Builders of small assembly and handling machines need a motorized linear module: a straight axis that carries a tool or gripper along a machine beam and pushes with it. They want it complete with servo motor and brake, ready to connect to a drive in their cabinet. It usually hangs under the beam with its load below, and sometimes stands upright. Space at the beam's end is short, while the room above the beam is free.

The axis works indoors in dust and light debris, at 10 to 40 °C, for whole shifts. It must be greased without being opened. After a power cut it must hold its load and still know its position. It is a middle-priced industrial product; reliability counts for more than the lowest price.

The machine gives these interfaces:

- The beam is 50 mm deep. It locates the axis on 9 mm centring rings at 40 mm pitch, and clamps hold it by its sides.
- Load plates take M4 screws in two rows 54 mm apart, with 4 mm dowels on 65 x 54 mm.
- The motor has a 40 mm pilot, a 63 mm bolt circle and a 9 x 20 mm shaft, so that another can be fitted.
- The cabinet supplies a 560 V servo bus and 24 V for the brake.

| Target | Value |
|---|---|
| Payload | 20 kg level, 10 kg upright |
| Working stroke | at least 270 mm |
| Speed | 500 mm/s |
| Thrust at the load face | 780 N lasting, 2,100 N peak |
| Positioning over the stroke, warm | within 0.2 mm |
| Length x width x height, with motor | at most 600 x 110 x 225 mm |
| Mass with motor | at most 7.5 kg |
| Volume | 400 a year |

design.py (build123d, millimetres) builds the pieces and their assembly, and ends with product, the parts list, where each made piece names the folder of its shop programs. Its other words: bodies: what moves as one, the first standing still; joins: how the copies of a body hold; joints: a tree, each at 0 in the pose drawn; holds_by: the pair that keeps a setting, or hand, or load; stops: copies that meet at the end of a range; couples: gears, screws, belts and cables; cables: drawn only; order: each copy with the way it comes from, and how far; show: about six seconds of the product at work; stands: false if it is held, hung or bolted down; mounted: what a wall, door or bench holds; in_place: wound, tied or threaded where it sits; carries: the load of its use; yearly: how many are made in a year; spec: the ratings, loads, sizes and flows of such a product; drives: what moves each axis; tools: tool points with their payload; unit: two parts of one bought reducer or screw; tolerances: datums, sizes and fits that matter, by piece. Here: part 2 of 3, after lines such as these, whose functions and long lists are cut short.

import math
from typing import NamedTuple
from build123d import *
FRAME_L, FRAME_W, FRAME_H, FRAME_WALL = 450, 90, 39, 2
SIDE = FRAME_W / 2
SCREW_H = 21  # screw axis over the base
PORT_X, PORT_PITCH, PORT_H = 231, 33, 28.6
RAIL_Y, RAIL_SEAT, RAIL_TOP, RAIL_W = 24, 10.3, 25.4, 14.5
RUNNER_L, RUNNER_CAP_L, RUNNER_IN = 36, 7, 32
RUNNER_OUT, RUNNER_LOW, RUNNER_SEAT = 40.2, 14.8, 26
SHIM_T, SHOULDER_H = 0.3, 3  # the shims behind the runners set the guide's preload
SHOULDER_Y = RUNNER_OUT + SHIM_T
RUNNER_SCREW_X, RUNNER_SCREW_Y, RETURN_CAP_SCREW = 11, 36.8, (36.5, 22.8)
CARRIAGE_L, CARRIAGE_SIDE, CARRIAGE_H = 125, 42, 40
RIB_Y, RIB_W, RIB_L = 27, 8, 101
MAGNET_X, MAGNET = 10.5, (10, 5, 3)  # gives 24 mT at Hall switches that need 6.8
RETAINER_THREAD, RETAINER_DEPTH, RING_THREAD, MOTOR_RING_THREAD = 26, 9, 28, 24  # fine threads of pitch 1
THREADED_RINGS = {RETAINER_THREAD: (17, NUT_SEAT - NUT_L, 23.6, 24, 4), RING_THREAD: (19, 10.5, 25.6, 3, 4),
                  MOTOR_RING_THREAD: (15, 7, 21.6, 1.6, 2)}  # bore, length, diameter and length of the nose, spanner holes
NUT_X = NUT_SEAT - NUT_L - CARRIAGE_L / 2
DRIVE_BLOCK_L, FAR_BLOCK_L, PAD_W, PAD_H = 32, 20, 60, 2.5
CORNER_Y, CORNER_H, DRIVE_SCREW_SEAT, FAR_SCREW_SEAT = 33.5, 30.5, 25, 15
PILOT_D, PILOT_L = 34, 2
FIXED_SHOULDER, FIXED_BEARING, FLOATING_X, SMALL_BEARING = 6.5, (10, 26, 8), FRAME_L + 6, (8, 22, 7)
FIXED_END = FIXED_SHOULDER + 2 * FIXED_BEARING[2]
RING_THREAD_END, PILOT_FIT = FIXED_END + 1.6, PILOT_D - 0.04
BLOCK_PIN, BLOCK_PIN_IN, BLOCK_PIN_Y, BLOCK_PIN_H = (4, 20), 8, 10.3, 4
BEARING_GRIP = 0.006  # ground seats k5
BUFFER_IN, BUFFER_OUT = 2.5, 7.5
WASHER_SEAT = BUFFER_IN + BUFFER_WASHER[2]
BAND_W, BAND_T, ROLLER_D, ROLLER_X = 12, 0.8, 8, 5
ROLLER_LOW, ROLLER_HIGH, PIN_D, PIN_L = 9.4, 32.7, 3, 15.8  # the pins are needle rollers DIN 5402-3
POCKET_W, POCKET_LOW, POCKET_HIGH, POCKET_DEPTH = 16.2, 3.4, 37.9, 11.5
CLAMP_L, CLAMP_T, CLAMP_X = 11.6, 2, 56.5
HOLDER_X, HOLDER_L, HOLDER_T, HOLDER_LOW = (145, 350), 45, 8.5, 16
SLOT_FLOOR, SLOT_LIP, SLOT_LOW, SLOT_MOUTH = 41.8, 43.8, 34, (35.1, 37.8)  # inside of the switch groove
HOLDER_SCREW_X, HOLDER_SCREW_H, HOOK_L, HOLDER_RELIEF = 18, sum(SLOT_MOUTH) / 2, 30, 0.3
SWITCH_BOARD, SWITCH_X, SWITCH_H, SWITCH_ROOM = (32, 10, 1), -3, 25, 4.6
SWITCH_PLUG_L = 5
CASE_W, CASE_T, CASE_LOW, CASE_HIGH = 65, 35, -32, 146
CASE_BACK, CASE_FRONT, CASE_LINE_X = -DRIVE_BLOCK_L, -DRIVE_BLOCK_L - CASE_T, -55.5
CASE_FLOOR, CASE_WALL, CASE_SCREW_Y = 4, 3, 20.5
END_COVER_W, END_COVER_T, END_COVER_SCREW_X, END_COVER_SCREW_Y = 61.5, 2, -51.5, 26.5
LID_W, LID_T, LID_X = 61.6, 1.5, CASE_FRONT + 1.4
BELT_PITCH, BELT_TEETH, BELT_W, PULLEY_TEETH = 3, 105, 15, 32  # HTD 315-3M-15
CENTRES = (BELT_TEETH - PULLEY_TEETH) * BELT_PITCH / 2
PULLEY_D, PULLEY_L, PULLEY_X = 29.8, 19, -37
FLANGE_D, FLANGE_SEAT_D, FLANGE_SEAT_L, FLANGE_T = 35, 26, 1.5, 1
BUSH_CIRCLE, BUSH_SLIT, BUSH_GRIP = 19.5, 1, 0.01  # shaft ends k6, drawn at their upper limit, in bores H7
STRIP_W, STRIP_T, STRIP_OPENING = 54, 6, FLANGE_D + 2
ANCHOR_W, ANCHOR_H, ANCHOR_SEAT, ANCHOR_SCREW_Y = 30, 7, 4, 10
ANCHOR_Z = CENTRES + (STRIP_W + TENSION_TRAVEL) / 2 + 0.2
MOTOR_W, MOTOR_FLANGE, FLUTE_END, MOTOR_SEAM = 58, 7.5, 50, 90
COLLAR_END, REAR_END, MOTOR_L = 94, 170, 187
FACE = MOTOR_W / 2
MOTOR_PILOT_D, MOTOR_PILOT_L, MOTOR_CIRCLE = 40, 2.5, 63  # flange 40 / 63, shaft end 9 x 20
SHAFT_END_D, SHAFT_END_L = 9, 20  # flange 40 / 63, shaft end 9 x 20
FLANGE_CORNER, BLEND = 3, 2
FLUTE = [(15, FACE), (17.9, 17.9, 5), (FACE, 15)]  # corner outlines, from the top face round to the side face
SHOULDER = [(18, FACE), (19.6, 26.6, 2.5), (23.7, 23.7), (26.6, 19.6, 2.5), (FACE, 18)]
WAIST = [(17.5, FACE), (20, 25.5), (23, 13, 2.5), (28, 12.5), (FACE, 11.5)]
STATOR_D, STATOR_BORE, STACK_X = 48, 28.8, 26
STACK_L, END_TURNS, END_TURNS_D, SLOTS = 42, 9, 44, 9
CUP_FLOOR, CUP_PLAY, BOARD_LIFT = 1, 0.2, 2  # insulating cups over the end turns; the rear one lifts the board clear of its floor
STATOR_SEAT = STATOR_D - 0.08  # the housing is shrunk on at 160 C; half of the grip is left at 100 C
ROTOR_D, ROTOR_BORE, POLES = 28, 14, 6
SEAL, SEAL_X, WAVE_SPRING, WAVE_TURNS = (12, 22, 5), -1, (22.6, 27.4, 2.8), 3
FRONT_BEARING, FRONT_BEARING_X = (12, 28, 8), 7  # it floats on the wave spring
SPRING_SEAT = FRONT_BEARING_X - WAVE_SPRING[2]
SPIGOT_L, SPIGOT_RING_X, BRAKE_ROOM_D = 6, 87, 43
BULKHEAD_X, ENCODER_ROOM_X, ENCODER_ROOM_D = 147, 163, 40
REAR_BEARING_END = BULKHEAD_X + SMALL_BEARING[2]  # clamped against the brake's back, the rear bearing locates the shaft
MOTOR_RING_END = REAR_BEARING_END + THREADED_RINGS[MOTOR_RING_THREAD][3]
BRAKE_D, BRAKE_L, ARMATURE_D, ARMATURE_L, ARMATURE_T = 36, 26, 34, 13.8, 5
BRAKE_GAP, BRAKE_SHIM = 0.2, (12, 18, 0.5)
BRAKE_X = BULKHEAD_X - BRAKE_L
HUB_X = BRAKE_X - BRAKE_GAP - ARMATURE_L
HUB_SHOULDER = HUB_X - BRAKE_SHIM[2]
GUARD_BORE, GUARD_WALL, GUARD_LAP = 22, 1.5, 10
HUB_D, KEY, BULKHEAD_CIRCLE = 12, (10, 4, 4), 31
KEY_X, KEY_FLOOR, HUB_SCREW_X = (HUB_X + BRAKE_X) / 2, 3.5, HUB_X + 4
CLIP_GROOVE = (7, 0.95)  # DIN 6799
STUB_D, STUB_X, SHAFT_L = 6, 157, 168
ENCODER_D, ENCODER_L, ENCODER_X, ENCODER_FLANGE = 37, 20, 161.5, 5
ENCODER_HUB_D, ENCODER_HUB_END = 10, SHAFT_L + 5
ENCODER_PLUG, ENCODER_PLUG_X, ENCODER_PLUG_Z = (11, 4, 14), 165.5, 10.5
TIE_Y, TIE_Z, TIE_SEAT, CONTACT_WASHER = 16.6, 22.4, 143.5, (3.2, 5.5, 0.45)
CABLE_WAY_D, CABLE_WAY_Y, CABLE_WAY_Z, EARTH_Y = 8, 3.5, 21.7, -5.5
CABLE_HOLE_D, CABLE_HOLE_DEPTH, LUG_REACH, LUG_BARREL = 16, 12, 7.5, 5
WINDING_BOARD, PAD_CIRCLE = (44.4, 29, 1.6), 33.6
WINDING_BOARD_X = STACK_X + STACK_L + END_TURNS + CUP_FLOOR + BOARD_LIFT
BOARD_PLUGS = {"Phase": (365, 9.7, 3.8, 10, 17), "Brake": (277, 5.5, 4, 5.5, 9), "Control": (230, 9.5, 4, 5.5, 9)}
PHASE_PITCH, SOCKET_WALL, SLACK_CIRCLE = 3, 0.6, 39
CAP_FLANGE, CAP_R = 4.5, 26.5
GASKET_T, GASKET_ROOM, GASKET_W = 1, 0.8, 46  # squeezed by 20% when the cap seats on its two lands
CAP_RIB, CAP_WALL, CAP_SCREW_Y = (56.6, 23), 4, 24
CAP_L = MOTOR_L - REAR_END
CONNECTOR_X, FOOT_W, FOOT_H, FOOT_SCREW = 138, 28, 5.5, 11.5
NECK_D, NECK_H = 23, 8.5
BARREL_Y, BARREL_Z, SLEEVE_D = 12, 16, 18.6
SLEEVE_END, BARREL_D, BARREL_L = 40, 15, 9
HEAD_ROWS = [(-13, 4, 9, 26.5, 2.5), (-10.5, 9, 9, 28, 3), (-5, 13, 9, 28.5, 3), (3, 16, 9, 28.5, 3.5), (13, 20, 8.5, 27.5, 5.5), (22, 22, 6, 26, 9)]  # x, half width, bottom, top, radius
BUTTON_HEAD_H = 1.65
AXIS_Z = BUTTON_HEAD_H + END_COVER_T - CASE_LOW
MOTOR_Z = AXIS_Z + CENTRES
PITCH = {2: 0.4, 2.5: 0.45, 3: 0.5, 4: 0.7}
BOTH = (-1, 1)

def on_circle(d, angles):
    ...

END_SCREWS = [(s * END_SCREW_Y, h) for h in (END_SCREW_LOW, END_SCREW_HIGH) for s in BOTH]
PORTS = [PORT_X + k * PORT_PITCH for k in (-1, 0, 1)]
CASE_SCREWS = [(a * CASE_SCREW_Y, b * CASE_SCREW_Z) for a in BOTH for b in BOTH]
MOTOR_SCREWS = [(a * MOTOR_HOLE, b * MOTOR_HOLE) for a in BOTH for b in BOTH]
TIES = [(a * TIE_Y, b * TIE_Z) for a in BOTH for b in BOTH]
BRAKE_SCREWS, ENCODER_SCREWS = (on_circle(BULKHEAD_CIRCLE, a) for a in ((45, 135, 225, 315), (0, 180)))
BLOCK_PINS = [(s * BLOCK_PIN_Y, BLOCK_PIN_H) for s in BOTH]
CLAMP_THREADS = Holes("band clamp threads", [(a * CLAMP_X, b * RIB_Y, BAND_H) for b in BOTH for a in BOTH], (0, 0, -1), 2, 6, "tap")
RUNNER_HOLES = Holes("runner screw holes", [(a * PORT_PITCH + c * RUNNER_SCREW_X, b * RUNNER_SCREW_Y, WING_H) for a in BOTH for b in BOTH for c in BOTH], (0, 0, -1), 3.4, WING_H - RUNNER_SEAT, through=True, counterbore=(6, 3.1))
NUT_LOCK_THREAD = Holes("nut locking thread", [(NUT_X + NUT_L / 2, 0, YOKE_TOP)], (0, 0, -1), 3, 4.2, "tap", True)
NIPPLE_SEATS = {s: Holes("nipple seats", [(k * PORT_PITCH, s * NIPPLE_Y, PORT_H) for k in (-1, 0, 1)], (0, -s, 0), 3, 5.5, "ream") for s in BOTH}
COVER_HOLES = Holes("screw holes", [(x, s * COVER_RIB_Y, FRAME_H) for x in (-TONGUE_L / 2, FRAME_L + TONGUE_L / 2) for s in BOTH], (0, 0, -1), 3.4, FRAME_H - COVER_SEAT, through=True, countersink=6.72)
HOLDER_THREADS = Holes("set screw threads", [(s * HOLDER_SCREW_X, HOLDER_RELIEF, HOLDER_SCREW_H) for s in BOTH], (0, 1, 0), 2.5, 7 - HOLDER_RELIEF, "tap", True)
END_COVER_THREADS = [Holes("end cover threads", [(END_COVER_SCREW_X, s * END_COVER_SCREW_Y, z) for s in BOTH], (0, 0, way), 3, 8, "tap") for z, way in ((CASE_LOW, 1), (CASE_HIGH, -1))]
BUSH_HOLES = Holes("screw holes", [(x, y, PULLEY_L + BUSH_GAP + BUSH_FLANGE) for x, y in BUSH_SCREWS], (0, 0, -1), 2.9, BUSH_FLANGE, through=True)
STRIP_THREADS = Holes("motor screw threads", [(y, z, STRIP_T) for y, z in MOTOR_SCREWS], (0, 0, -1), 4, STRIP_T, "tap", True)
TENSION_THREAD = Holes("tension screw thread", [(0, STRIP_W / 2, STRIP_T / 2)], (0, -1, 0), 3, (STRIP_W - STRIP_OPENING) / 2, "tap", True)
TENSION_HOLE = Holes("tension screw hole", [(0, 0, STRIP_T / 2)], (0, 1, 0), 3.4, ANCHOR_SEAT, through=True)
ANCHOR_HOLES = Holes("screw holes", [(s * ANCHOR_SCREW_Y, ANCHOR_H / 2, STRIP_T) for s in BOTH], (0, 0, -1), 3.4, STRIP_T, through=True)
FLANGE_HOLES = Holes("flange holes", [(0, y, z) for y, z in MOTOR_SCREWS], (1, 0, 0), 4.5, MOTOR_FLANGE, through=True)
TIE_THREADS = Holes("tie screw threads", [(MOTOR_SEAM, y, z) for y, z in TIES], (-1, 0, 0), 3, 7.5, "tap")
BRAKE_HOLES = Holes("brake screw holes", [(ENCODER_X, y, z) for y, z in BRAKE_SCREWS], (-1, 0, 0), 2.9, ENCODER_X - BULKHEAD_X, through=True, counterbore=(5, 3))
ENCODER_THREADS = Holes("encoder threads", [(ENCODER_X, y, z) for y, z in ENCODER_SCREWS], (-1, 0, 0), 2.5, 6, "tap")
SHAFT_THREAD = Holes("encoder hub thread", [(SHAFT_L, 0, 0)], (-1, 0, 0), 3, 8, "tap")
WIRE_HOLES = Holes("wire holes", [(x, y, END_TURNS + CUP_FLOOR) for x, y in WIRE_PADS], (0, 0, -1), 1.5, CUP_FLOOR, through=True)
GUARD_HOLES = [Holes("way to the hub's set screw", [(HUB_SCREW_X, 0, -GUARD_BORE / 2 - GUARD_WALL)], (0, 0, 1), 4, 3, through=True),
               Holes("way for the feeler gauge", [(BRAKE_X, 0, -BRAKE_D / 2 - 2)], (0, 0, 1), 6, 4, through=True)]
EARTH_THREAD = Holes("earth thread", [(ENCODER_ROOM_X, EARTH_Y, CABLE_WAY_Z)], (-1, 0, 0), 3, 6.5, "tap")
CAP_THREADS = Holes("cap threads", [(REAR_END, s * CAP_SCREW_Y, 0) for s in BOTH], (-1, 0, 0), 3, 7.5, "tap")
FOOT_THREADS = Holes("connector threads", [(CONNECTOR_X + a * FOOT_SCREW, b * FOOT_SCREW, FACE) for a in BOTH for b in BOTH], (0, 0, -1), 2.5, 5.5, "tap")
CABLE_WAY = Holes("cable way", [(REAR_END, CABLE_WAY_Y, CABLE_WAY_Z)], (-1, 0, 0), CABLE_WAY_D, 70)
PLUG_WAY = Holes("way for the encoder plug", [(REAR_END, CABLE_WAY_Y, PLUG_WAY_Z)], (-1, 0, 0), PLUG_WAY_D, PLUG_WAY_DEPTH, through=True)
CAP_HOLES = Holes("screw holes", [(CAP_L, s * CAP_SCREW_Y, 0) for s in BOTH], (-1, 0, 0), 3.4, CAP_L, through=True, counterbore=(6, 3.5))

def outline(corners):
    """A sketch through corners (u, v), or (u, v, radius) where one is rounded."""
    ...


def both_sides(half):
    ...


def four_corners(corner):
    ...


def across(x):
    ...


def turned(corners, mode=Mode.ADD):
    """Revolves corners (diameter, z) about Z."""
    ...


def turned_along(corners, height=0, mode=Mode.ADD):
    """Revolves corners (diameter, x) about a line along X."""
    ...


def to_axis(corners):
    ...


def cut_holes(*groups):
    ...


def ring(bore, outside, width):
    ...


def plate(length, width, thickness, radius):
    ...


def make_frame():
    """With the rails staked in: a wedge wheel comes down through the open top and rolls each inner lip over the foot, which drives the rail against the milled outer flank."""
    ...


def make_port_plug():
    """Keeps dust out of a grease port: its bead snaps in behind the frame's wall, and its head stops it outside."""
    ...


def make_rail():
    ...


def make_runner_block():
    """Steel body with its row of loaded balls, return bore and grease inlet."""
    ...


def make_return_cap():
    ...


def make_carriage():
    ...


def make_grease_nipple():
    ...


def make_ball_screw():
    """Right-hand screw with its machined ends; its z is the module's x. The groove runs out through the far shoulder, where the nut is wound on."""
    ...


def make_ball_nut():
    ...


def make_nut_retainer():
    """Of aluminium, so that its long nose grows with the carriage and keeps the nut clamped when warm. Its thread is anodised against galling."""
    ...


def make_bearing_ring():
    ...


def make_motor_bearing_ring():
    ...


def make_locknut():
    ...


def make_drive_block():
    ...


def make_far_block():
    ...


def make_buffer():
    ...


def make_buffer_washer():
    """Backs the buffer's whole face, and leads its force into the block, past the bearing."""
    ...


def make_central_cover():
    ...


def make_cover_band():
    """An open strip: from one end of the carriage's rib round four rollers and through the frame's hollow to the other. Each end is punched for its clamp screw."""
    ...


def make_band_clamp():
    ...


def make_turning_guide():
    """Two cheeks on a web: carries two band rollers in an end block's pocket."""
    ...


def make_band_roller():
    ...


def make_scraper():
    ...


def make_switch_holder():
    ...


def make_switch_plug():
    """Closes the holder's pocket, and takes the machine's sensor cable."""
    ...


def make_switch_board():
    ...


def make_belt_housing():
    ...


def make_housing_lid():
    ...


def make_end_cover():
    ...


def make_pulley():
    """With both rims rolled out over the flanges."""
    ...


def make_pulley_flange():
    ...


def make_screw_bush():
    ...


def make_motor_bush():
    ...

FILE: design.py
def make_timing_belt():
    radius, step, half_wrap = PULLEY_D / 2, 360 / PULLEY_TEETH, PULLEY_TEETH // 2
    teeth = on_circle(PULLEY_D, [180 + k * step for k in range(half_wrap + 1)])
    teeth += [(s * radius, k * BELT_PITCH) for s in BOTH for k in range(1, int(CENTRES / BELT_PITCH) + 1)]
    teeth += [(y, CENTRES + z) for y, z in on_circle(PULLEY_D, [(k + 0.5) * step for k in range(half_wrap)])]
    with BuildPart() as belt:
        with BuildSketch(across(0)), Locations((0, CENTRES / 2)):
            SlotCenterToCenter(CENTRES, PULLEY_D + 2.5, rotation=90)
        extrude(amount=BELT_W / 2, both=True)
        with BuildSketch(across(0)):
            with Locations((0, CENTRES / 2)):
                SlotCenterToCenter(CENTRES, PULLEY_D, rotation=90)
            for y, z in teeth:
                with Locations((y, z)):
                    SlotOverall(2.3, 1.7, rotation=math.degrees(math.atan2(z - min(max(z, 0), CENTRES), y)), mode=Mode.SUBTRACT)
        extrude(amount=BELT_W / 2, both=True, mode=Mode.SUBTRACT)
    return belt.part


def make_nut_strip():
    """A U round the motor's pulley: it takes the four motor screws, and hangs on the tension screw."""
    out, inner = STRIP_W / 2, STRIP_OPENING / 2
    with BuildPart() as strip:
        extrude(outline(both_sides([(inner, inner, 12), (inner, -out, 2), (out, -out, 2), (out, out, 2)])), STRIP_T)
        cut_holes(STRIP_THREADS, TENSION_THREAD)
    return strip.part


def make_tension_anchor():
    """Bears the head of the screw that draws the motor up its slots."""
    half = [(ANCHOR_W / 2, 0, 1), (ANCHOR_W / 2, ANCHOR_H, 1), (4.5, ANCHOR_H, 1), (4.5, ANCHOR_SEAT, 1)]
    with BuildPart() as anchor:
        extrude(outline(both_sides(half)), STRIP_T)
        cut_holes(ANCHOR_HOLES, TENSION_HOLE)
    return anchor.part


# ---- Motor
def flange_section():
    return outline(four_corners([(FACE - FLANGE_CORNER, FACE, 1), (FACE, FACE - FLANGE_CORNER, 1)]))


def corner_room(corner):
    """What lies outside a corner's outline, carried on past the motor's faces."""
    (y0, z0), (y1, z1), (y2, z2), (y3, z3) = (c[:2] for c in (*corner[:2], *corner[-2:]))
    far = FACE + 8
    start, end = (y0 + 8 * (y0 - y1) / (z0 - z1), far, 2.5), (far, z3 + 8 * (z3 - z2) / (y3 - y2), 2.5)
    return [start, *[(*c, 1)[:3] for c in corner[1:-1]], end, (far, far, 2.5)]


def cut_corners(corner, start, end):
    """Takes all four corners down to an outline, with a blend at each end."""
    face = (across(start) * outline(corner_room(corner))).face()
    room = Solid.extrude(face, (end - start, 0, 0))
    room = room.fillet(BLEND, [e for e in room.edges() if e.bounding_box().size.X < 1])
    pair = [room, room.mirror(Plane.XZ)]
    add(pair + [r.mirror(Plane.XY) for r in pair], mode=Mode.SUBTRACT)


MOTOR_BORE = [(STATOR_D + 1, MOTOR_SEAM), (STATOR_D, MOTOR_SEAM - 1.2), (STATOR_D, STACK_X + STACK_L + 3), (STATOR_SEAT, STACK_X + STACK_L + 1), (STATOR_SEAT, STACK_X), (STATOR_D - 2, STACK_X),
              (STATOR_D - 2, 15.5), (FRONT_BEARING[1] + 1, 15.5), (FRONT_BEARING[1], 15), (FRONT_BEARING[1], SPRING_SEAT), (SEAL[1], SPRING_SEAT), (SEAL[1], -MOTOR_PILOT_L)]
MOTOR_PILOT = [(MOTOR_PILOT_D - 1, -MOTOR_PILOT_L), (MOTOR_PILOT_D, 0.5 - MOTOR_PILOT_L), (MOTOR_PILOT_D, 0)]


def make_motor_housing():
    with BuildPart() as housing:
        extrude(across(0) * flange_section(), MOTOR_SEAM)
        cut_corners(FLUTE, MOTOR_FLANGE, FLUTE_END)
        cut_corners(SHOULDER, FLUTE_END - 10, MOTOR_SEAM + 10)
        turned_along(to_axis(MOTOR_PILOT))
        turned_along(to_axis(MOTOR_BORE), mode=Mode.SUBTRACT)
        cut_holes(FLANGE_HOLES, TIE_THREADS)
    return housing.part


def rear_section():
    with BuildSketch() as section:
        add(outline(four_corners([SHOULDER[0], *corner_room(SHOULDER)[1:-2], SHOULDER[-1]])))
        with Locations(*TIES):
            Circle(1.8, mode=Mode.SUBTRACT)
    return section.sketch


SPIGOT_D, SPIGOT_X, RING_GROOVE = STATOR_D - 0.02, MOTOR_SEAM - SPIGOT_L, (45.6, 2)
SPIGOT = [(SPIGOT_D - 1, SPIGOT_X), (SPIGOT_D, SPIGOT_X + 0.5), (SPIGOT_D, MOTOR_SEAM)]
BRAKE_ROOM = [(BRAKE_ROOM_D, SPIGOT_X), (BRAKE_ROOM_D, BULKHEAD_X), (SMALL_BEARING[1] + 1, BULKHEAD_X), (SMALL_BEARING[1], BULKHEAD_X + 0.5), (SMALL_BEARING[1], MOTOR_RING_END)]


def encoder_room():
    """With a bay for the earth lug and the mouth of the cable way."""
    with BuildSketch() as room:
        Circle(ENCODER_ROOM_D / 2)
        with Locations(((EARTH_Y + CABLE_WAY_Y) / 2, CABLE_WAY_Z - 5)):
            RectangleRounded(CABLE_WAY_Y - EARTH_Y + 9, 19, 4.5)
    return room.sketch


def make_rear_housing():
    with BuildPart() as housing:
        extrude(across(MOTOR_SEAM) * rear_section(), REAR_END - MOTOR_SEAM)
        cut_corners(WAIST, COLLAR_END, REAR_END + 10)
        turned_along(to_axis(SPIGOT))
        d, w = RING_GROOVE
        turned_along([(d, SPIGOT_RING_X - w / 2), (STATOR_D, SPIGOT_RING_X - w / 2), (STATOR_D, SPIGOT_RING_X + w / 2), (d, SPIGOT_RING_X + w / 2)], mode=Mode.SUBTRACT)
        turned_along(to_axis(BRAKE_ROOM), mode=Mode.SUBTRACT)
        ring_bore = [(MOTOR_RING_THREAD - 1, REAR_BEARING_END), (MOTOR_RING_THREAD - 1, MOTOR_RING_END), (MOTOR_RING_THREAD, MOTOR_RING_END), (MOTOR_RING_THREAD, ENCODER_X)]
        turned_along(to_axis(ring_bore + [(ENCODER_D, ENCODER_X), (ENCODER_D, ENCODER_ROOM_X - 0.3), (ENCODER_D + 0.6, ENCODER_ROOM_X)]), mode=Mode.SUBTRACT)
        extrude(across(ENCODER_ROOM_X) * encoder_room(), REAR_END - ENCODER_ROOM_X, mode=Mode.SUBTRACT)
        with BuildSketch(across(TIE_SEAT)), Locations(*TIES):
            Circle(3)
        extrude(amount=REAR_END - TIE_SEAT, mode=Mode.SUBTRACT)
        with Locations((CONNECTOR_X, 0, FACE)):
            Hole(CABLE_HOLE_D / 2, CABLE_HOLE_DEPTH)
        cut_holes(PLUG_WAY, CABLE_WAY, BRAKE_HOLES, ENCODER_THREADS, EARTH_THREAD, CAP_THREADS, FOOT_THREADS)
    return housing.part


def cap_flange():
    return outline(four_corners([WAIST[0], *corner_room(WAIST)[1:-2], WAIST[-1]]))


def cap_section():
    with BuildSketch() as section:
        Circle(CAP_R)
        RectangleRounded(*CAP_RIB, 1.5)
        fillet([v for v in section.vertices() if abs(math.hypot(v.X, v.Y) - CAP_R) < 0.01], 3.2)
    return section.sketch


def cap_room():
    with BuildSketch() as room:
        Circle(ENCODER_ROOM_D / 2)
    return room.sketch


def make_encoder_cap():
    with BuildPart() as cap:
        extrude(across(0) * cap_section(), CAP_L)
        chamfer(cap.faces().sort_by(Axis.X)[-1].edges(), 1)
        extrude(across(0) * cap_flange(), CAP_FLANGE)
        extrude(across(0) * cap_room(), CAP_L - CAP_WALL, mode=Mode.SUBTRACT)
        Box(2 * GASKET_ROOM, GASKET_W, MOTOR_W, mode=Mode.SUBTRACT)
        cut_holes(CAP_HOLES)
    return cap.part


def make_cap_gasket():
    with BuildPart() as gasket:
        with BuildSketch():
            add(cap_flange())
            Rectangle(GASKET_W - 0.4, MOTOR_W, mode=Mode.INTERSECT)
            Circle(ENCODER_ROOM_D / 2 - 0.5, mode=Mode.SUBTRACT)
            with GridLocations(2 * CAP_SCREW_Y, 0, 2, 1):
                Circle(1.7, mode=Mode.SUBTRACT)
        extrude(amount=GASKET_T)
    return gasket.part


FRONT_SHOULDER = FRONT_BEARING_X + FRONT_BEARING[2]
SHAFT_STEPS = [(SHAFT_END_D + BUSH_GRIP, -SHAFT_END_L, 0), (FRONT_BEARING[0] + BEARING_GRIP, 0, FRONT_SHOULDER), (16, FRONT_SHOULDER, STACK_X), (ROTOR_BORE - 0.04, STACK_X, HUB_SHOULDER), (HUB_D - 0.03, HUB_SHOULDER, BRAKE_X),
               (11, BRAKE_X, BULKHEAD_X), (SMALL_BEARING[0] + BEARING_GRIP, BULKHEAD_X, STUB_X), (STUB_D - 0.01, STUB_X, SHAFT_L)]  # diameter, from, to
GROUND_SEATS = [SHAFT_STEPS[k] for k in (0, 1, 3, 4, 6, 7)]


def shaft_profile(steps):
    """The steps, each with a lead-in chamfer at the end that looks away from the collar."""
    corners = []
    for d, start, end in steps:
        corners += [(d - 0.8, start), (d, start + 0.4)] if start < FRONT_SHOULDER else [(d, start)]
        corners += [(d, end - 0.4), (d - 0.8, end)] if end > STACK_X else [(d, end)]
    return corners


def make_motor_shaft():
    with BuildPart() as shaft:
        turned_along(to_axis(shaft_profile(SHAFT_STEPS)))
        d, w = CLIP_GROOVE
        turned_along([(d, REAR_BEARING_END), (HUB_D, REAR_BEARING_END), (HUB_D, REAR_BEARING_END + w), (d, REAR_BEARING_END + w)], mode=Mode.SUBTRACT)
        cut_holes(SHAFT_THREAD)
        with BuildSketch(Plane.XY.offset(KEY_FLOOR)), Locations((KEY_X, 0)):  # keyway DIN 6885
            SlotOverall(*KEY[:2])
        extrude(amount=KEY[2], mode=Mode.SUBTRACT)
    return shaft.part


def make_wave_spring():
    """Turns of three waves each, crest to crest, drawn 0.2 into the bearing that they load."""
    bore, outside, height = WAVE_SPRING
    strip, rise = 0.3, (height + 0.15) / WAVE_TURNS
    with BuildPart() as wave:
        for angle in range(0, 121, 10):
            with BuildSketch(Plane.XZ.rotated((0, 0, angle))), Locations(((bore + outside) / 4, strip / 2 + (rise + 0.05 - strip) * math.sin(math.radians(1.5 * angle)) ** 2)):
                Rectangle((outside - bore) / 2, strip)
        loft(ruled=True)
    with BuildPart() as spring:
        for k in range(WAVE_TURNS):
            with Locations((0, 0, k * rise)), PolarLocations(0, 3, 60 * k):
                add(wave.part)
    return spring.part


def make_shaft_seal():
    bore, outside, width = SEAL
    with BuildPart() as seal:
        turned([(bore + 2, 0), (outside, 0), (outside, width), (outside - 2.5, width), (outside - 2.5, 1.5), (bore + 4, 1.5), (bore + 3, width - 0.5), (bore, width - 0.5), (bore, width - 1.5)])
    return seal.part


def make_brake_key():
    with BuildPart() as key:
        with BuildSketch():
            SlotOverall(*KEY[:2])
        extrude(amount=KEY[2])
    return key.part


def stator_slots():
    with BuildSketch() as slots, PolarLocations(0, SLOTS):
        Polygon((15.3, -3.4), (20.6, -5.3), (21.3, 0), (20.6, 5.3), (15.3, 3.4), align=None)
    return slots.sketch


def make_stator():
    with BuildPart() as stator:
        add(ring(STATOR_BORE, STATOR_D, STACK_L))
        extrude(stator_slots(), STACK_L, mode=Mode.SUBTRACT)
        with PolarLocations(STATOR_BORE / 2, SLOTS):
            Box(3, 1.6, 2 * STACK_L, mode=Mode.SUBTRACT)
    return stator.part


def make_winding():
    with BuildPart() as winding:
        extrude(stator_slots(), STACK_L)
        for a, b in ((0, -END_TURNS), (STACK_L, STACK_L + END_TURNS)):
            turned([(30, a), (END_TURNS_D, a), (END_TURNS_D, b, 2), (30, b, 2)])
    return winding.part


# Both cups stand on the stack's faces, and are filled with class F resin round a mandrel; the resin is not drawn
CUP_L = END_TURNS + CUP_FLOOR
CUP_ROOM = [(END_TURNS_D + CUP_PLAY, 0), (END_TURNS_D + CUP_PLAY, END_TURNS), (STATOR_BORE, END_TURNS), (STATOR_BORE, CUP_L)]
WINDING_CUP_D, BOARD_CUP_D, BOARD_CUP_L = STATOR_D - 2.2, STATOR_D - 0.4, CUP_L + BOARD_LIFT + WINDING_BOARD[2]
BOARD_SEAT = [(WINDING_BOARD[0] - 1.6, CUP_L), (WINDING_BOARD[0] - 1.6, CUP_L + BOARD_LIFT), (WINDING_BOARD[0] + 0.3, CUP_L + BOARD_LIFT), (WINDING_BOARD[0] + 0.3, BOARD_CUP_L)]


def make_winding_cup():
    """Solid insulation between the front end turns and the housing."""
    with BuildPart() as cup:
        turned([*CUP_ROOM, (WINDING_CUP_D, CUP_L), (WINDING_CUP_D, 0)])
    return cup.part


def make_board_cup():
    """Solid insulation between the rear end turns and both the housing and the board's solder joints."""
    with BuildPart() as cup:
        turned([*CUP_ROOM, *BOARD_SEAT, (BOARD_CUP_D, BOARD_CUP_L), (BOARD_CUP_D, 0)])
        cut_holes(WIRE_HOLES)
    return cup.part


def make_rotor():
    with BuildPart() as rotor:
        add(ring(ROTOR_BORE, ROTOR_D, STACK_L))
        with PolarLocations(ROTOR_D / 2, POLES):  # gaps between the magnets
            Box(5, 2, 2 * STACK_L, mode=Mode.SUBTRACT)
    return rotor.part


def make_winding_board():
    outside, bore, thickness = WINDING_BOARD
    return ring(bore, outside, thickness)


def keyed(length, width):
    """A plug's outline: two cut corners let it go in one way only."""
    return outline(both_sides([(length / 2 - 0.8, -width / 2), (length / 2, 0.8 - width / 2), (length / 2, width / 2)]))


def board_socket(name):
    _, length, width, height, _ = BOARD_PLUGS[name]
    with BuildPart() as socket:
        add(plate(length, width, height, 0.3))
        extrude(Plane.XY.offset(2) * keyed(length - 2 * SOCKET_WALL, width - 2 * SOCKET_WALL), height, mode=Mode.SUBTRACT)
    return socket.part


def board_plug(name):
    _, length, width, height, top = BOARD_PLUGS[name]
    with BuildPart() as plug:  # without contacts and latch
        extrude(Plane.XY.offset(2) * keyed(length - 2 * SOCKET_WALL, width - 2 * SOCKET_WALL), height - 2)
        with Locations((0, 0, height)):
            add(plate(length, width, top - height, 0.3))
    return plug.part


def make_brake_magnet():
    with BuildPart() as brake:
        turned_along([(19, BRAKE_X), (BRAKE_D, BRAKE_X), (BRAKE_D, BULKHEAD_X), (19, BULKHEAD_X)])
        with BuildSketch(across(BULKHEAD_X)), Locations(*BRAKE_SCREWS):
            Circle(1.25)
        extrude(amount=-6, mode=Mode.SUBTRACT)
    return brake.part


def make_brake_armature():
    face = BRAKE_X - BRAKE_GAP
    with BuildPart() as armature:
        turned_along([(HUB_D, HUB_X), (20, HUB_X), (20, face - ARMATURE_T), (ARMATURE_D, face - ARMATURE_T), (ARMATURE_D, face), (HUB_D, face)])
        with Locations((KEY_X, 0, KEY_FLOOR + KEY[2] / 2)):
            Box(BRAKE_X - HUB_X, KEY[1], KEY[2] + 0.6, mode=Mode.SUBTRACT)
        with Locations((HUB_SCREW_X, 0, 0)):
            Cylinder(1.5, HUB_D, align=(Align.CENTER, Align.CENTER, Align.MAX), mode=Mode.SUBTRACT)
    return armature.part


GUARD_STEP, GUARD_END, GUARD_SEAT = BRAKE_X - BRAKE_GAP - ARMATURE_T - 1, BRAKE_X + GUARD_LAP, BRAKE_D + 0.1
GUARD_INSIDE = [(GUARD_SEAT, GUARD_END), (GUARD_SEAT, BRAKE_X), (ARMATURE_D + 1.2, BRAKE_X), (ARMATURE_D + 1.2, GUARD_STEP), (GUARD_BORE, GUARD_STEP), (GUARD_BORE, WINDING_BOARD_X)]
GUARD_OUTSIDE = [(d + 2 * GUARD_WALL, x) for d, x in ((GUARD_BORE, WINDING_BOARD_X), (GUARD_BORE, GUARD_STEP - GUARD_WALL), (GUARD_SEAT, GUARD_STEP - GUARD_WALL), (GUARD_SEAT, GUARD_END))]


def make_lead_guard():
    """Covers shaft and armature from the winding board to the brake; the leads' slack lies round its neck."""
    with BuildPart() as guard:
        turned_along(GUARD_INSIDE + GUARD_OUTSIDE)
        cut_holes(*GUARD_HOLES)
    return guard.part


def make_encoder():
    """The fixed part, with its socket in a notch at the top."""
    width, height, _ = ENCODER_PLUG
    with BuildPart() as encoder:
        with Locations(across(ENCODER_X)):
            add(ring(ENCODER_HUB_D + 1, ENCODER_D - 0.02, ENCODER_L))
        with BuildSketch(across(ENCODER_X)):
            with Locations(*ENCODER_SCREWS):
                Circle(1.45)
            with Locations((0, ENCODER_PLUG_Z + height / 2)):
                Rectangle(width + 6, ENCODER_D, align=(Align.CENTER, Align.MIN))
        extrude(amount=ENCODER_L, mode=Mode.SUBTRACT)
        with BuildSketch(across(ENCODER_X + ENCODER_FLANGE)), PolarLocations(ENCODER_D / 2, 2):
            SlotCenterToCenter(ENCODER_D - BULKHEAD_CIRCLE, 6)
        extrude(amount=ENCODER_L, mode=Mode.SUBTRACT)
        extrude(across(ENCODER_PLUG_X) * Pos(0, ENCODER_PLUG_Z) * keyed(width, height), ENCODER_L, mode=Mode.SUBTRACT)
    return encoder.part


def make_encoder_hub():
    """A blind hollow shaft, which one central screw draws onto the end of the motor shaft."""
    with BuildPart() as hub:
        turned_along([(STUB_D, ENCODER_X), (ENCODER_HUB_D, ENCODER_X), (ENCODER_HUB_D, ENCODER_HUB_END), (3.4, ENCODER_HUB_END), (3.4, SHAFT_L), (STUB_D, SHAFT_L)])
    return hub.part


def make_encoder_plug():
    with BuildPart() as plug:
        extrude(keyed(*ENCODER_PLUG[:2]), ENCODER_PLUG[2])
    return plug.part


def make_earth_lug():
    """Its barrel is bent down into the cable way."""
    with BuildPart() as lug:
        add(ring(3.2, 6, 0.8))
        with Locations((LUG_REACH, 0, 0.8)):
            Box(LUG_REACH - 2.5, 2.6, 0.8, align=(Align.MAX, Align.CENTER, Align.MAX))
            Cylinder(1.4, LUG_BARREL + 0.8, align=(Align.CENTER, Align.CENTER, Align.MAX))
    return lug.part


def make_connector_foot():
    with BuildPart() as foot:
        add(plate(FOOT_W + 1, FOOT_W + 1, 2, 2.5))
        add(plate(FOOT_W, FOOT_W, FOOT_H, 2.5))
        fillet(foot.faces().sort_by(Axis.Z)[-1].edges(), 0.3)
        turned(to_axis([(NECK_D + 3, FOOT_H), (NECK_D, FOOT_H + 1.5), (NECK_D, NECK_H)]))
        with Locations((0, 0, NECK_H)):
            Hole(CABLE_HOLE_D / 2)
            with GridLocations(2 * FOOT_SCREW, 2 * FOOT_SCREW, 2, 2):
                Hole(1.45)
        add(ring(17.6, 21.6, 1.2), mode=Mode.SUBTRACT)  # groove for the O-ring
    return foot.part


def make_connector_head():
    """The swivelling Y-shaped head with a sleeve for power and one for signals. Turned with its nose to a corner, it leaves that flange screw free from above."""
    with BuildPart() as head:
        for x, half, low, high, radius in HEAD_ROWS:
            with BuildSketch(across(x)), Locations((0, (low + high) / 2)):
                RectangleRounded(2 * half, high - low, radius)
        loft()
        turned(to_axis([(NECK_D, NECK_H), (NECK_D, NECK_H + 4)]))
        sleeve = outline([(0, 18), (SLEEVE_D / 2 - 0.3, 18), (SLEEVE_D / 2 - 0.3, 31), (SLEEVE_D / 2 - 0.8, 31), (SLEEVE_D / 2 - 0.8, 32), (SLEEVE_D / 2, 32), (SLEEVE_D / 2, SLEEVE_END, 1), (0, SLEEVE_END)])
        with Locations(*[Plane((0, s * BARREL_Y, BARREL_Z), z_dir=(1, 0, 0)) for s in BOTH]):
            add(Solid.revolve((Plane.XZ * sleeve).face(), 360, Axis.Z))
        turned(to_axis([(FOOT_W + 11, 0), (FOOT_W + 11, NECK_H), (CABLE_HOLE_D, NECK_H), (CABLE_HOLE_D, BARREL_Z)]), Mode.SUBTRACT)  # it swings clear over the screw heads
        with Locations(*[(SLEEVE_END - 4.5, s * BARREL_Y, BARREL_Z + SLEEVE_D / 2) for s in BOTH]):  # a flat on each sleeve
            Box(5, SLEEVE_D, 2, mode=Mode.SUBTRACT)
        with Locations((10.5, 0, 28.5)):
            Hole(1.5, 2.5)
    return head.part


def make_connector_barrel():
    with BuildPart() as barrel:
        crests = [c for z in (1.5, 2.5, 3.5, 4.5) for c in ((BARREL_D - 1, z), (BARREL_D, z + 0.5))]
        turned([(12, 0), (BARREL_D - 1, 0), *crests, (BARREL_D, BARREL_L - 0.6), (BARREL_D - 1.2, BARREL_L), (12, BARREL_L)])
    return barrel.part


def contact_insert(pins):
    with BuildPart() as insert:
        turned(to_axis([(12, 0), (12, 2)]))
        with BuildSketch(), PolarLocations(4, pins):
            Circle(0.5)
        extrude(amount=7)
        with Locations((5.5, 0, 4)):  # coding key
            Box(0.8, 1.5, 8)
    return insert.part


# ---- Standard parts
def screw(head, d, length, socket, socket_depth):
    """A head's profile (diameter, z) from the shank to the top, on a shank that points to -z."""
    with BuildPart() as part:
        turned(to_axis([(0.77 * d, -length), (d, 0.12 * d - length), *head]))
        with BuildSketch(Plane.XY.offset(head[-1][1])):
            RegularPolygon(socket / 2, 6, major_radius=False)
        extrude(amount=-socket_depth, mode=Mode.SUBTRACT)
    return part.part


def cap_screw(d, length):
    head, socket = {2: (3.8, 1.5), 2.5: (4.5, 2), 3: (5.5, 2.5), 4: (7, 3)}[d]
    return screw([(d, 0), (head, 0), (head, 0.9 * d), (0.9 * head, d)], d, length, socket, 0.55 * d)


def countersunk_screw(d, length):
    return screw([(d, -0.62 * d), (2.24 * d, 0)], d, length, {2: 1.3, 3: 2}[d], 0.44 * d)


def button_screw(length):
    return screw([(3, 0), (5.7, 0), (5.7, 0.25), (4.6, 1.15, 2.5), (2.6, BUTTON_HEAD_H)], 3, length, 2, 1)


def set_screw(d, length):
    return screw([(d, 0)], d, length, d / 2, 0.39 * length)


def dowel(d, length):
    with BuildPart() as part:
        turned(to_axis([(0.8 * d, 0), (d, 0.1 * d), (d, length - 0.1 * d), (0.8 * d, length)]))
    return part.part


def bearing(bore, outside, width):
    """The inner ring, and the outer ring with its two shields."""
    split = bore + 0.32 * (outside - bore)  # balls and cage are left out
    parts = []
    for side in ([(bore, 0), (split - 1, 0), (split - 1, 0.45), (split, 0.45)],
                 [(outside, 0), (split + 2, 0), (split + 2, 0.1), (split - 0.7, 0.1), (split - 0.7, 0.4), (split + 0.6, 0.4)]):
        with BuildPart() as part:
            turned(side + [(d, width - z) for d, z in side[::-1]])
        parts.append(part.part)
    return parts


def make_circlip():
    with BuildPart() as clip:
        add(ring(7, 14, 0.9))
        with Locations((7, 0, 0)):
            Box(14, 5.8, 2, mode=Mode.SUBTRACT)
    return clip.part


# ---- Where the pieces stand
MODULE = Pos(0, 0, AXIS_Z + SCREW_H) * Rot(180, 0, 0)
CARRIAGE = MODULE * Pos(PORT_X, 0, 0)
ENDS = [MODULE, MODULE * Pos(FRAME_L, 0, 0) * Rot(0, 0, 180)]
CASE = Pos(0, 0, AXIS_Z)
ANCHOR = CASE * Pos(CASE_BACK - CASE_FLOOR, 0, ANCHOR_Z)
MOTOR = Pos(CASE_BACK, 0, MOTOR_Z)
CONNECTOR = MOTOR * Pos(CONNECTOR_X, 0, FACE)
ALONG, BACK, UPRIGHT = Rot(0, 90, 0), Rot(0, -90, 0), Location(Plane.YZ)  # a piece's z to +x, to -x, and to +x with its y up
PULLEYS = [Pos(PULLEY_X, 0, AXIS_Z) * BACK, Pos(PULLEY_X, 0, MOTOR_Z) * BACK * Rot(0, 0, 180 / PULLEY_TEETH)]
RUNNERS = [CARRIAGE * Rot(0, 0, turn) * Pos(s * PORT_PITCH, 0, 0) for turn in (180, 0) for s in BOTH]
GUIDES = [end * Pos(0, s * way * RIB_Y, 0) for end, way in zip(ENDS, (1, -1)) for s in BOTH]
ROLLERS = [guide * Pos(-ROLLER_X, 0, h) * Rot(90, 0, 0) for guide in GUIDES for h in (ROLLER_LOW, ROLLER_HIGH)]
HOLDERS = [MODULE * Pos(x, SIDE, 0) for x in HOLDER_X]
BARRELS = [CONNECTOR * Pos(SLEEVE_END, s * BARREL_Y, BARREL_Z) * ALONG for s in BOTH]
SOCKETS = {name: MOTOR * Pos(WINDING_BOARD_X + WINDING_BOARD[2], 0, 0) * UPRIGHT * Rot(0, 0, angle - 90) * Pos(0, PAD_CIRCLE / 2, 0) for name, (angle, *_) in BOARD_PLUGS.items()}

if __name__ == "__main__":
    rail, runner, return_cap, buffer, band, clamp = make_rail(), make_runner_block(), make_return_cap(), make_buffer(), make_cover_band(), make_band_clamp()
    guide, roller, scraper, holder, switch_board = make_turning_guide(), make_band_roller(), make_scraper(), make_switch_holder(), make_switch_board()
    end_cover, pulley, flange, barrel = make_end_cover(), make_pulley(), make_pulley_flange(), make_connector_barrel()
    fixed_inner, fixed_outer = bearing(*FIXED_BEARING)
    small_inner, small_outer = bearing(*SMALL_BEARING)
    front_inner, front_outer = bearing(*FRONT_BEARING)
    pin, nipple, port_plug = ring(0, PIN_D, PIN_L), make_grease_nipple(), make_port_plug()
    assembly = Compound(children=[
        MODULE * make_frame(),  # Frame-1
        *[MODULE * Pos(0, s * RAIL_Y, 0) * rail for s in BOTH],  # Rail
        CARRIAGE * make_carriage(),  # Carriage-1
        *[place * runner for place in RUNNERS],  # Runner block
        *[place * Pos(s * (RUNNER_L + RUNNER_CAP_L) / 2, 0, 0) * return_cap for place in RUNNERS for s in BOTH],  # Return cap
        *[place * Pos(s * (RUNNER_L / 2 + RUNNER_CAP_L), *RETURN_CAP_SCREW) * Rot(0, s * 90, 0) * cap_screw(2, 10) for place in RUNNERS for s in BOTH],  # Return cap screw
        *[CARRIAGE * Pos(at) * Pos(0, 0, -RUNNER_HOLES.counterbore[1]) * cap_screw(3, 6) for at in RUNNER_HOLES.at],  # Runner screw

        *[place * Pos(0, SHOULDER_Y, RUNNER_SEAT - SHOULDER_H / 2) * Rot(90, 0, 0) * plate(RUNNER_L, SHOULDER_H, SHIM_T, 0.5) for place in RUNNERS],  # Runner shim
        *[CARRIAGE * Location(Plane(at, z_dir=h.way)) * nipple for h in NIPPLE_SEATS.values() for at in h.at],  # Grease nipple
        CARRIAGE * Pos(MAGNET_X, CARRIAGE_SIDE - MAGNET[1] / 2, PORT_H - MAGNET[2] / 2) * plate(*MAGNET, 0.2),  # Switch magnet-1
        CASE * ALONG * make_ball_screw(),  # Ball screw-1
        CARRIAGE * Pos(NUT_X, 0, SCREW_H) * ALONG * make_ball_nut(),  # Ball nut-1
        CARRIAGE * Pos(NUT_X, 0, SCREW_H) * BACK * make_nut_retainer(),  # Nut retainer-1
        CARRIAGE * Pos(NUT_LOCK_THREAD.at[0]) * Pos(0, 0, -0.1) * set_screw(3, 5),  # Nut locking screw-1
        ENDS[0] * make_drive_block(),  # Drive block-1
        ENDS[1] * make_far_block(),  # Far block-1
        *[ENDS[0] * Pos(-DRIVE_SCREW_SEAT, y, h) * BACK * cap_screw(4, 35) for y, h in END_SCREWS],  # Drive block screw
        *[ENDS[1] * Pos(-FAR_SCREW_SEAT, y, h) * BACK * cap_screw(4, 25) for y, h in END_SCREWS],  # Far block screw
        *[end * Pos(BLOCK_PIN_IN, y, h) * BACK * dowel(*BLOCK_PIN) for end in ENDS for y, h in BLOCK_PINS],  # Block pin
        *[CASE * Pos(-FIXED_SHOULDER - k * FIXED_BEARING[2], 0, 0) * BACK * fixed_inner for k in (0, 1)],  # Fixed bearing inner
        *[CASE * Pos(-FIXED_SHOULDER - k * FIXED_BEARING[2], 0, 0) * BACK * fixed_outer for k in (0, 1)],  # Fixed bearing outer
        CASE * Pos(-FIXED_END, 0, 0) * BACK * make_bearing_ring(),  # Bearing ring-1
        CASE * Pos(-FIXED_END, 0, 0) * BACK * make_locknut(),  # Locknut-1
        CASE * Pos(FLOATING_X, 0, 0) * ALONG * small_inner,  # Floating bearing inner-1
        CASE * Pos(FLOATING_X, 0, 0) * ALONG * small_outer,  # Floating bearing outer-1
        CASE * Pos(FLOATING_X + SMALL_BEARING[2], 0, 0) * ALONG * make_circlip(),  # Circlip-1
        *[end * Pos(-BUFFER_IN, 0, SCREW_H) * ALONG * buffer for end in ENDS],  # Buffer
        *[end * Pos(-WASHER_SEAT, 0, SCREW_H) * ALONG * make_buffer_washer() for end in ENDS],  # Buffer washer
        MODULE * make_central_cover(),  # Central cover-1
        *[MODULE * Pos(at) * countersunk_screw(3, 8) for at in COVER_HOLES.at],  # Cover screw
        *[MODULE * Pos(0, s * RIB_Y, 0) * band for s in BOTH],  # Cover band
        *[CARRIAGE * Pos(at) * Pos(0, 0, BAND_T) * clamp for at in CLAMP_THREADS.at],  # Band clamp
        *[CARRIAGE * Pos(at) * Pos(0, 0, BAND_T + CLAMP_T) * countersunk_screw(2, 8) for at in CLAMP_THREADS.at],  # Band clamp screw
        *[place * guide for place in GUIDES],  # Turning guide
        *[place * Pos(0, 0, -BAND_W / 2) * roller for place in ROLLERS],  # Band roller
        *[place * Pos(0, 0, -PIN_L / 2) * pin for place in ROLLERS],  # Roller pin
        *[place * Pos(-POCKET_DEPTH, 0, SCREW_H) * ALONG * scraper for place in GUIDES],  # Scraper
        *[place * holder for place in HOLDERS],  # Switch holder
        *[place * Pos(SWITCH_X, SWITCH_ROOM, SWITCH_H) * Rot(90, 0, 0) * switch_board for place in HOLDERS],  # Switch board
        *[place * Pos(HOLDER_L / 2 - SWITCH_PLUG_L, (SWITCH_ROOM + HOLDER_RELIEF) / 2, SWITCH_H) * ALONG * make_switch_plug() for place in HOLDERS],  # Switch plug
        *[place * Pos(x, SLOT_FLOOR - SIDE + 10, h) * Rot(-90, 0, 0) * set_screw(2.5, 10) for place in HOLDERS for x, _, h in HOLDER_THREADS.at],  # Holder set screw
        *[MODULE * Pos(x, s * SIDE, PORT_H) * Rot(-90 * s, 0, 0) * port_plug for s in BOTH for x in PORTS],  # Port plug
        CASE * make_belt_housing(),  # Belt housing-1
        *[CASE * Pos(CASE_BACK - CASE_FLOOR, y, z) * BACK * cap_screw(4, 12) for y, z in CASE_SCREWS],  # Housing screw
        CASE * Pos(LID_X, 0, (CASE_LOW + CASE_HIGH - 0.5) / 2) * ALONG * make_housing_lid(),  # Housing lid-1
        *[CASE * Pos(0, 0, z) * end_cover for z in (CASE_LOW - END_COVER_T, CASE_HIGH)],  # End cover
        *[CASE * Location(Plane(at, z_dir=-Vector(h.way))) * Pos(0, 0, END_COVER_T) * button_screw(8) for h in END_COVER_THREADS for at in h.at],  # End cover screw
        *[place * pulley for place in PULLEYS],  # Pulley
        *[place * end * Pos(0, 0, FLANGE_SEAT_L - FLANGE_T) * flange for place in PULLEYS for end in (Pos(0, 0, 0), Pos(0, 0, PULLEY_L) * Rot(180, 0, 0))],  # Pulley flange
        PULLEYS[0] * make_screw_bush(),  # Screw bush-1
        PULLEYS[1] * make_motor_bush(),  # Motor bush-1
        *[place * Pos(at) * cap_screw(2.5, 10) for place in PULLEYS for at in BUSH_HOLES.at],  # Bush screw
        CASE * Pos(PULLEY_X - PULLEY_L / 2, 0, 0) * make_timing_belt(),  # Timing belt-1
        MOTOR * Pos(-CASE_FLOOR - STRIP_T, 0, 0) * UPRIGHT * make_nut_strip(),  # Nut strip-1
        ANCHOR * Pos(-STRIP_T, 0, 0) * UPRIGHT * make_tension_anchor(),  # Tension anchor-1
        ANCHOR * Pos(-STRIP_T / 2, 0, ANCHOR_SEAT) * cap_screw(3, 12),  # Tension screw-1
        *[ANCHOR * Pos(-STRIP_T, y, z) * BACK * cap_screw(3, 10) for y, z, _ in ANCHOR_HOLES.at],  # Anchor screw
        *[MOTOR * Pos(MOTOR_FLANGE, y, z) * ALONG * cap_screw(4, 16) for y, z in MOTOR_SCREWS],  # Motor screw
        MOTOR * make_motor_housing(),  # Motor housing-1
        MOTOR * make_rear_housing(),  # Rear housing-1
        MOTOR * Pos(SPIGOT_RING_X, 0, 0) * ALONG * Torus(23.25, 0.75),  # Housing O-ring-1
        *[MOTOR * Pos(TIE_SEAT, y, z) * ALONG * ring(*CONTACT_WASHER) for y, z in TIES],  # Contact washer
        *[MOTOR * Pos(TIE_SEAT + CONTACT_WASHER[2], y, z) * ALONG * cap_screw(3, 60) for y, z in TIES],  # Tie screw
        MOTOR * Pos(STACK_X, 0, 0) * ALONG * make_stator(),  # Stator-1
        MOTOR * Pos(STACK_X, 0, 0) * ALONG * make_winding(),  # Winding-1
        MOTOR * Pos(STACK_X, 0, 0) * BACK * make_winding_cup(),  # Winding cup-1
        MOTOR * Pos(STACK_X + STACK_L, 0, 0) * UPRIGHT * make_board_cup(),  # Board cup-1
        MOTOR * Pos(WINDING_BOARD_X, 0, 0) * UPRIGHT * make_winding_board(),  # Winding board-1
        SOCKETS["Phase"] * board_socket("Phase"),  # Phase socket-1
        SOCKETS["Phase"] * board_plug("Phase"),  # Phase plug-1
        SOCKETS["Brake"] * board_socket("Brake"),  # Brake socket-1
        SOCKETS["Brake"] * board_plug("Brake"),  # Brake plug-1
        SOCKETS["Control"] * board_socket("Control"),  # Control socket-1
        SOCKETS["Control"] * board_plug("Control"),  # Control plug-1
        MOTOR * Pos(STACK_X, 0, 0) * ALONG * make_rotor(),  # Rotor-1
        MOTOR * make_motor_shaft(),  # Motor shaft-1
        MOTOR * Pos(SEAL_X, 0, 0) * ALONG * make_shaft_seal(),  # Shaft seal-1
        MOTOR * Pos(SPRING_SEAT, 0, 0) * ALONG * make_wave_spring(),  # Wave spring-1
        MOTOR * Pos(FRONT_BEARING_X, 0, 0) * ALONG * front_inner,  # Front bearing inner-1
        MOTOR * Pos(FRONT_BEARING_X, 0, 0) * ALONG * front_outer,  # Front bearing outer-1
        MOTOR * Pos(BULKHEAD_X, 0, 0) * ALONG * small_inner,  # Rear bearing inner-1
        MOTOR * Pos(BULKHEAD_X, 0, 0) * ALONG * small_outer,  # Rear bearing outer-1
        MOTOR * Pos(REAR_BEARING_END, 0, 0) * ALONG * make_circlip(),  # Circlip-2
        MOTOR * Pos(REAR_BEARING_END, 0, 0) * ALONG * make_motor_bearing_ring(),  # Motor bearing ring-1
        MOTOR * make_brake_magnet(),  # Brake magnet-1
        MOTOR * make_lead_guard(),  # Lead guard-1
        MOTOR * Pos(HUB_SHOULDER, 0, 0) * ALONG * ring(*BRAKE_SHIM),  # Brake shim-1
        MOTOR * make_brake_armature(),  # Brake armature-1
        MOTOR * Pos(KEY_X, 0, KEY_FLOOR) * make_brake_key(),  # Brake key-1
        MOTOR * Pos(HUB_SCREW_X, 0, -HUB_D / 2 - 4) * Rot(180, 0, 0) * set_screw(3, 4),  # Hub set screw-1
        *[MOTOR * Pos(ENCODER_X - BRAKE_HOLES.counterbore[1], y, z) * ALONG * cap_screw(2.5, 16) for y, z in BRAKE_SCREWS],  # Brake screw
        MOTOR * make_encoder(),  # Encoder-1
        MOTOR * make_encoder_hub(),  # Encoder hub-1
        MOTOR * Pos(ENCODER_PLUG_X, 0, ENCODER_PLUG_Z) * UPRIGHT * make_encoder_plug(),  # Encoder plug-1
        MOTOR * Pos(ENCODER_HUB_END, 0, 0) * ALONG * cap_screw(3, 12),  # Encoder hub screw-1
        *[MOTOR * Pos(ENCODER_X + ENCODER_FLANGE, y, z) * ALONG * cap_screw(2.5, 10) for y, z in ENCODER_SCREWS],  # Encoder screw
        MOTOR * Pos(EARTH_THREAD.at[0]) * UPRIGHT * make_earth_lug(),  # Earth lug-1
        MOTOR * Pos(EARTH_THREAD.at[0]) * ALONG * Pos(0, 0, 0.8) * ring(3.2, 7, 0.5),  # Earth washer-1
        MOTOR * Pos(EARTH_THREAD.at[0]) * ALONG * Pos(0, 0, 1.3) * cap_screw(3, 6),  # Earth screw-1
        MOTOR * Pos(REAR_END, 0, 0) * UPRIGHT * make_cap_gasket(),  # Cap gasket-1
        MOTOR * Pos(MOTOR_L - CAP_L, 0, 0) * make_encoder_cap(),  # Encoder cap-1
        *[MOTOR * Pos(MOTOR_L - CAP_HOLES.counterbore[1], s * CAP_SCREW_Y, 0) * ALONG * cap_screw(3, 20) for s in BOTH],  # Cap screw
        CONNECTOR * make_connector_foot(),  # Connector foot-1
        CONNECTOR * Pos(0, 0, 0.6) * Torus(9.75, 0.75),  # Connector O-ring-1
        *[MOTOR * Pos(at) * Pos(0, 0, FOOT_H) * cap_screw(2.5, 10) for at in FOOT_THREADS.at],  # Connector screw
        CONNECTOR * make_connector_head(),  # Connector head-1
        *[place * barrel for place in BARRELS],  # Connector barrel
        BARRELS[0] * contact_insert(9),  # Power contacts-1
        BARRELS[1] * contact_insert(12),  # Signal contacts-1
    ])


def copies(name, count, first=1):
    return [f"{name}-{k}" for k in range(first, first + count)]


def made(name, material, finish, **more):
    return {name: {"folder": name.lower().replace(" ", "_"), "material": material, "finish": finish, **more}}


def bought(name, sold_as, **more):
    return {name: {"bought": sold_as, **more}}


def bought_bearing(name, sold_as, **more):
    return {**bought(f"{name} inner", sold_as, **more), **bought(f"{name} outer", sold_as, **more)}


def thread(male, d, start, end, pitch=None):
    return {"male": male, "d": d, "pitch": pitch or PITCH[d], "from": start, "to": end}


def ring_thread(d):
    _, length, _, nose_l, _ = THREADED_RINGS[d]
    return thread(True, d, [0, 0, nose_l], [0, 0, length], 1)


def fit(at, d, size, **more):
    return {"at": at, "d": d, "size": size, **more}


def level(at, within):
    return {"at": at, "place": within}


def held(*features, seat=None):
    """What is held closer than the general tolerance; seat: a point on the datum face."""
    return {"general": "ISO 2768-mK", "features": list(features), **({"datums": [seat]} if seat else {})}


def put(what, way=None, travel=40):
    step = {"put": [what] if isinstance(what, str) else what}
    return {**step, "from": way, "travel": travel} if way else step


def group(name, *steps):
    return {"group": name, "steps": list(steps)}


def rings(name, k=1):
    return [f"{name} inner-{k}", f"{name} outer-{k}"]


def lead(d, colour, *points):
    """A lead inside the motor, through (x, y, z, direction) in the motor's coordinates."""
    return {"d": d, "finish": f"{colour} plastic", "through": [["frame", [CASE_BACK + x, y, MOTOR_Z + z], way] for x, y, z, way in points]}


def board_lead(d, colour, plug, pin, slack_x, lane, to_brake=False):
    """From a plug on the winding board round the guard's neck, along its lane of the cable way, and up into the connector or down into the brake."""
    angle, *_, top = BOARD_PLUGS[plug]
    (y, z), bend = lane, 3.5 * d
    angle, turn = angle + math.degrees(math.atan2(pin, PAD_CIRCLE / 2)), math.degrees(2 * bend / PAD_CIRCLE)
    first, last = angle - turn, math.degrees(math.atan2(z, y)) + turn
    angles = [first + (last - first) * k / 5 for k in range(6)]
    slack = [(slack_x, u, v, [0, v, -u]) for u, v in on_circle(SLACK_CIRCLE, angles)]
    end = [(CONNECTOR_X - 1, y, math.sqrt(BRAKE_D ** 2 / 4 - y ** 2), DOWN)] if to_brake else [(CONNECTOR_X - 1, y, h, UP) for h in (z + bend, FACE + BARREL_Z)]
    return lead(d, colour, (WINDING_BOARD_X + WINDING_BOARD[2] + top, *on_circle(PAD_CIRCLE, [angle])[0], FAR), *slack, (slack_x + bend, y, z, FAR), (CONNECTOR_X - 1 - bend, y, z, FAR), *end)


def switch_lead(place, colour, pin):
    ends = [place * Pos(x, SWITCH_ROOM / 2, SWITCH_H + pin) for x in (SWITCH_X + SWITCH_BOARD[0] / 2 - 1, HOLDER_L / 2 - SWITCH_PLUG_L)]
    return {"d": 0.8, "finish": f"{colour} plastic", "through": [["frame", list(end.position), FAR] for end in ends]}


FAR, DRIVE, UP, DOWN, NEAR, BEHIND = [1, 0, 0], [-1, 0, 0], [0, 0, 1], [0, 0, -1], [0, -1, 0], [0, 1, 0]
EXTRUDED, MILLED, SHEET, TURNED = "aluminium 6063-T6", "aluminium 6061-T6", "aluminium 5052-H32", "free-cutting steel 11SMnPb30"
SILVER, BLACK, MOTOR_BLACK = "anodised aluminium", "#18181a anodised", "#1c1c1e paint"
RATED_THRUST, PEAK_THRUST = 780, 2100
# Rails and runners are the family's own sections, made to order: one ball row on the outer flank of each rail. They don't swap with catalogue guides.
RUNNER_UNIT = "single-row recirculating ball runner block for profile rail size 15, gothic arch raceway, C 3.7 kN"
BALL_SCREW = "rolled ball screw 12 x 5, 60 HRC, class T7, with preloaded cylindrical nut and machined ends"
MOTOR_KIT = "frameless servo motor 48 x 42, 6 poles, 0.73 N m at 1.5 A, 3.4 N m peak, 9000 rpm, with thermistor"
BRAKE = "permanent magnet holding brake 24 V 0.4 A 1.8 N m, air gap 0.15 to 0.3"
ENCODER = "bearingless absolute motor encoder 37 x 20, 19 bits and 4096 turns, serial data, data memory, 3.6 to 14 V, 115 C, end play 0.3, with keyed plug"
PLUG_PAIRS = {"Phase": "keyed latching board connector, 3 poles, 3 mm pitch, 600 V 8.5 A, 125 C",
              "Brake": "keyed latching board connector, 2 poles, 2 mm pitch, 3 A, 125 C",
              "Control": "keyed latching board connector, 4 poles, 2 mm pitch, 3 A, 125 C"}
TWIN_CONNECTOR = "swivelling twin angled connector, 9 power contacts 630 V 14 A and 12 signal contacts"
CONNECTOR_HEAD = ["Connector head-1", *copies("Connector barrel", 2), "Power contacts-1", "Signal contacts-1"]

product = {
    "name": "Ball screw linear module with belt side drive and servo motor",
    "yearly": 400,
    "pieces": {
        **made("Frame", EXTRUDED, SILVER, set=True),
        **made("Carriage", EXTRUDED, SILVER, threads=[thread(False, RETAINER_THREAD, [-CARRIAGE_L / 2, 0, SCREW_H], [RETAINER_DEPTH - CARRIAGE_L / 2, 0, SCREW_H], 1)]),
        **made("Nut retainer", MILLED, BLACK, threads=[ring_thread(RETAINER_THREAD)]),
        **made("Bearing ring", TURNED, "blackened steel", threads=[ring_thread(RING_THREAD)]),
        **made("Motor bearing ring", TURNED, "blackened steel", threads=[ring_thread(MOTOR_RING_THREAD)]),
        **made("Drive block", MILLED, BLACK, threads=[thread(False, RING_THREAD, [-DRIVE_BLOCK_L - PILOT_L, 0, SCREW_H], [-RING_THREAD_END, 0, SCREW_H], 1)]),
        **made("Far block", MILLED, BLACK),
        **made("Central cover", EXTRUDED, SILVER),
        **made("Buffer", "TPU", "#b8862c rubber"),
        **made("Buffer washer", "mild steel S235", "zinc steel"),
        **made("Port plug", "TPU", "black rubber"),
        **made("Band clamp", SHEET, BLACK),
        **made("Turning guide", "acetal (POM)", "black plastic"),
        **made("Band roller", "acetal (POM)", "white plastic"),
        **made("Scraper", "felt", "grey felt"),
        **made("Switch holder", EXTRUDED, BLACK),
        **made("Switch board", "FR4", "green"),
        **made("Belt housing", EXTRUDED, BLACK),
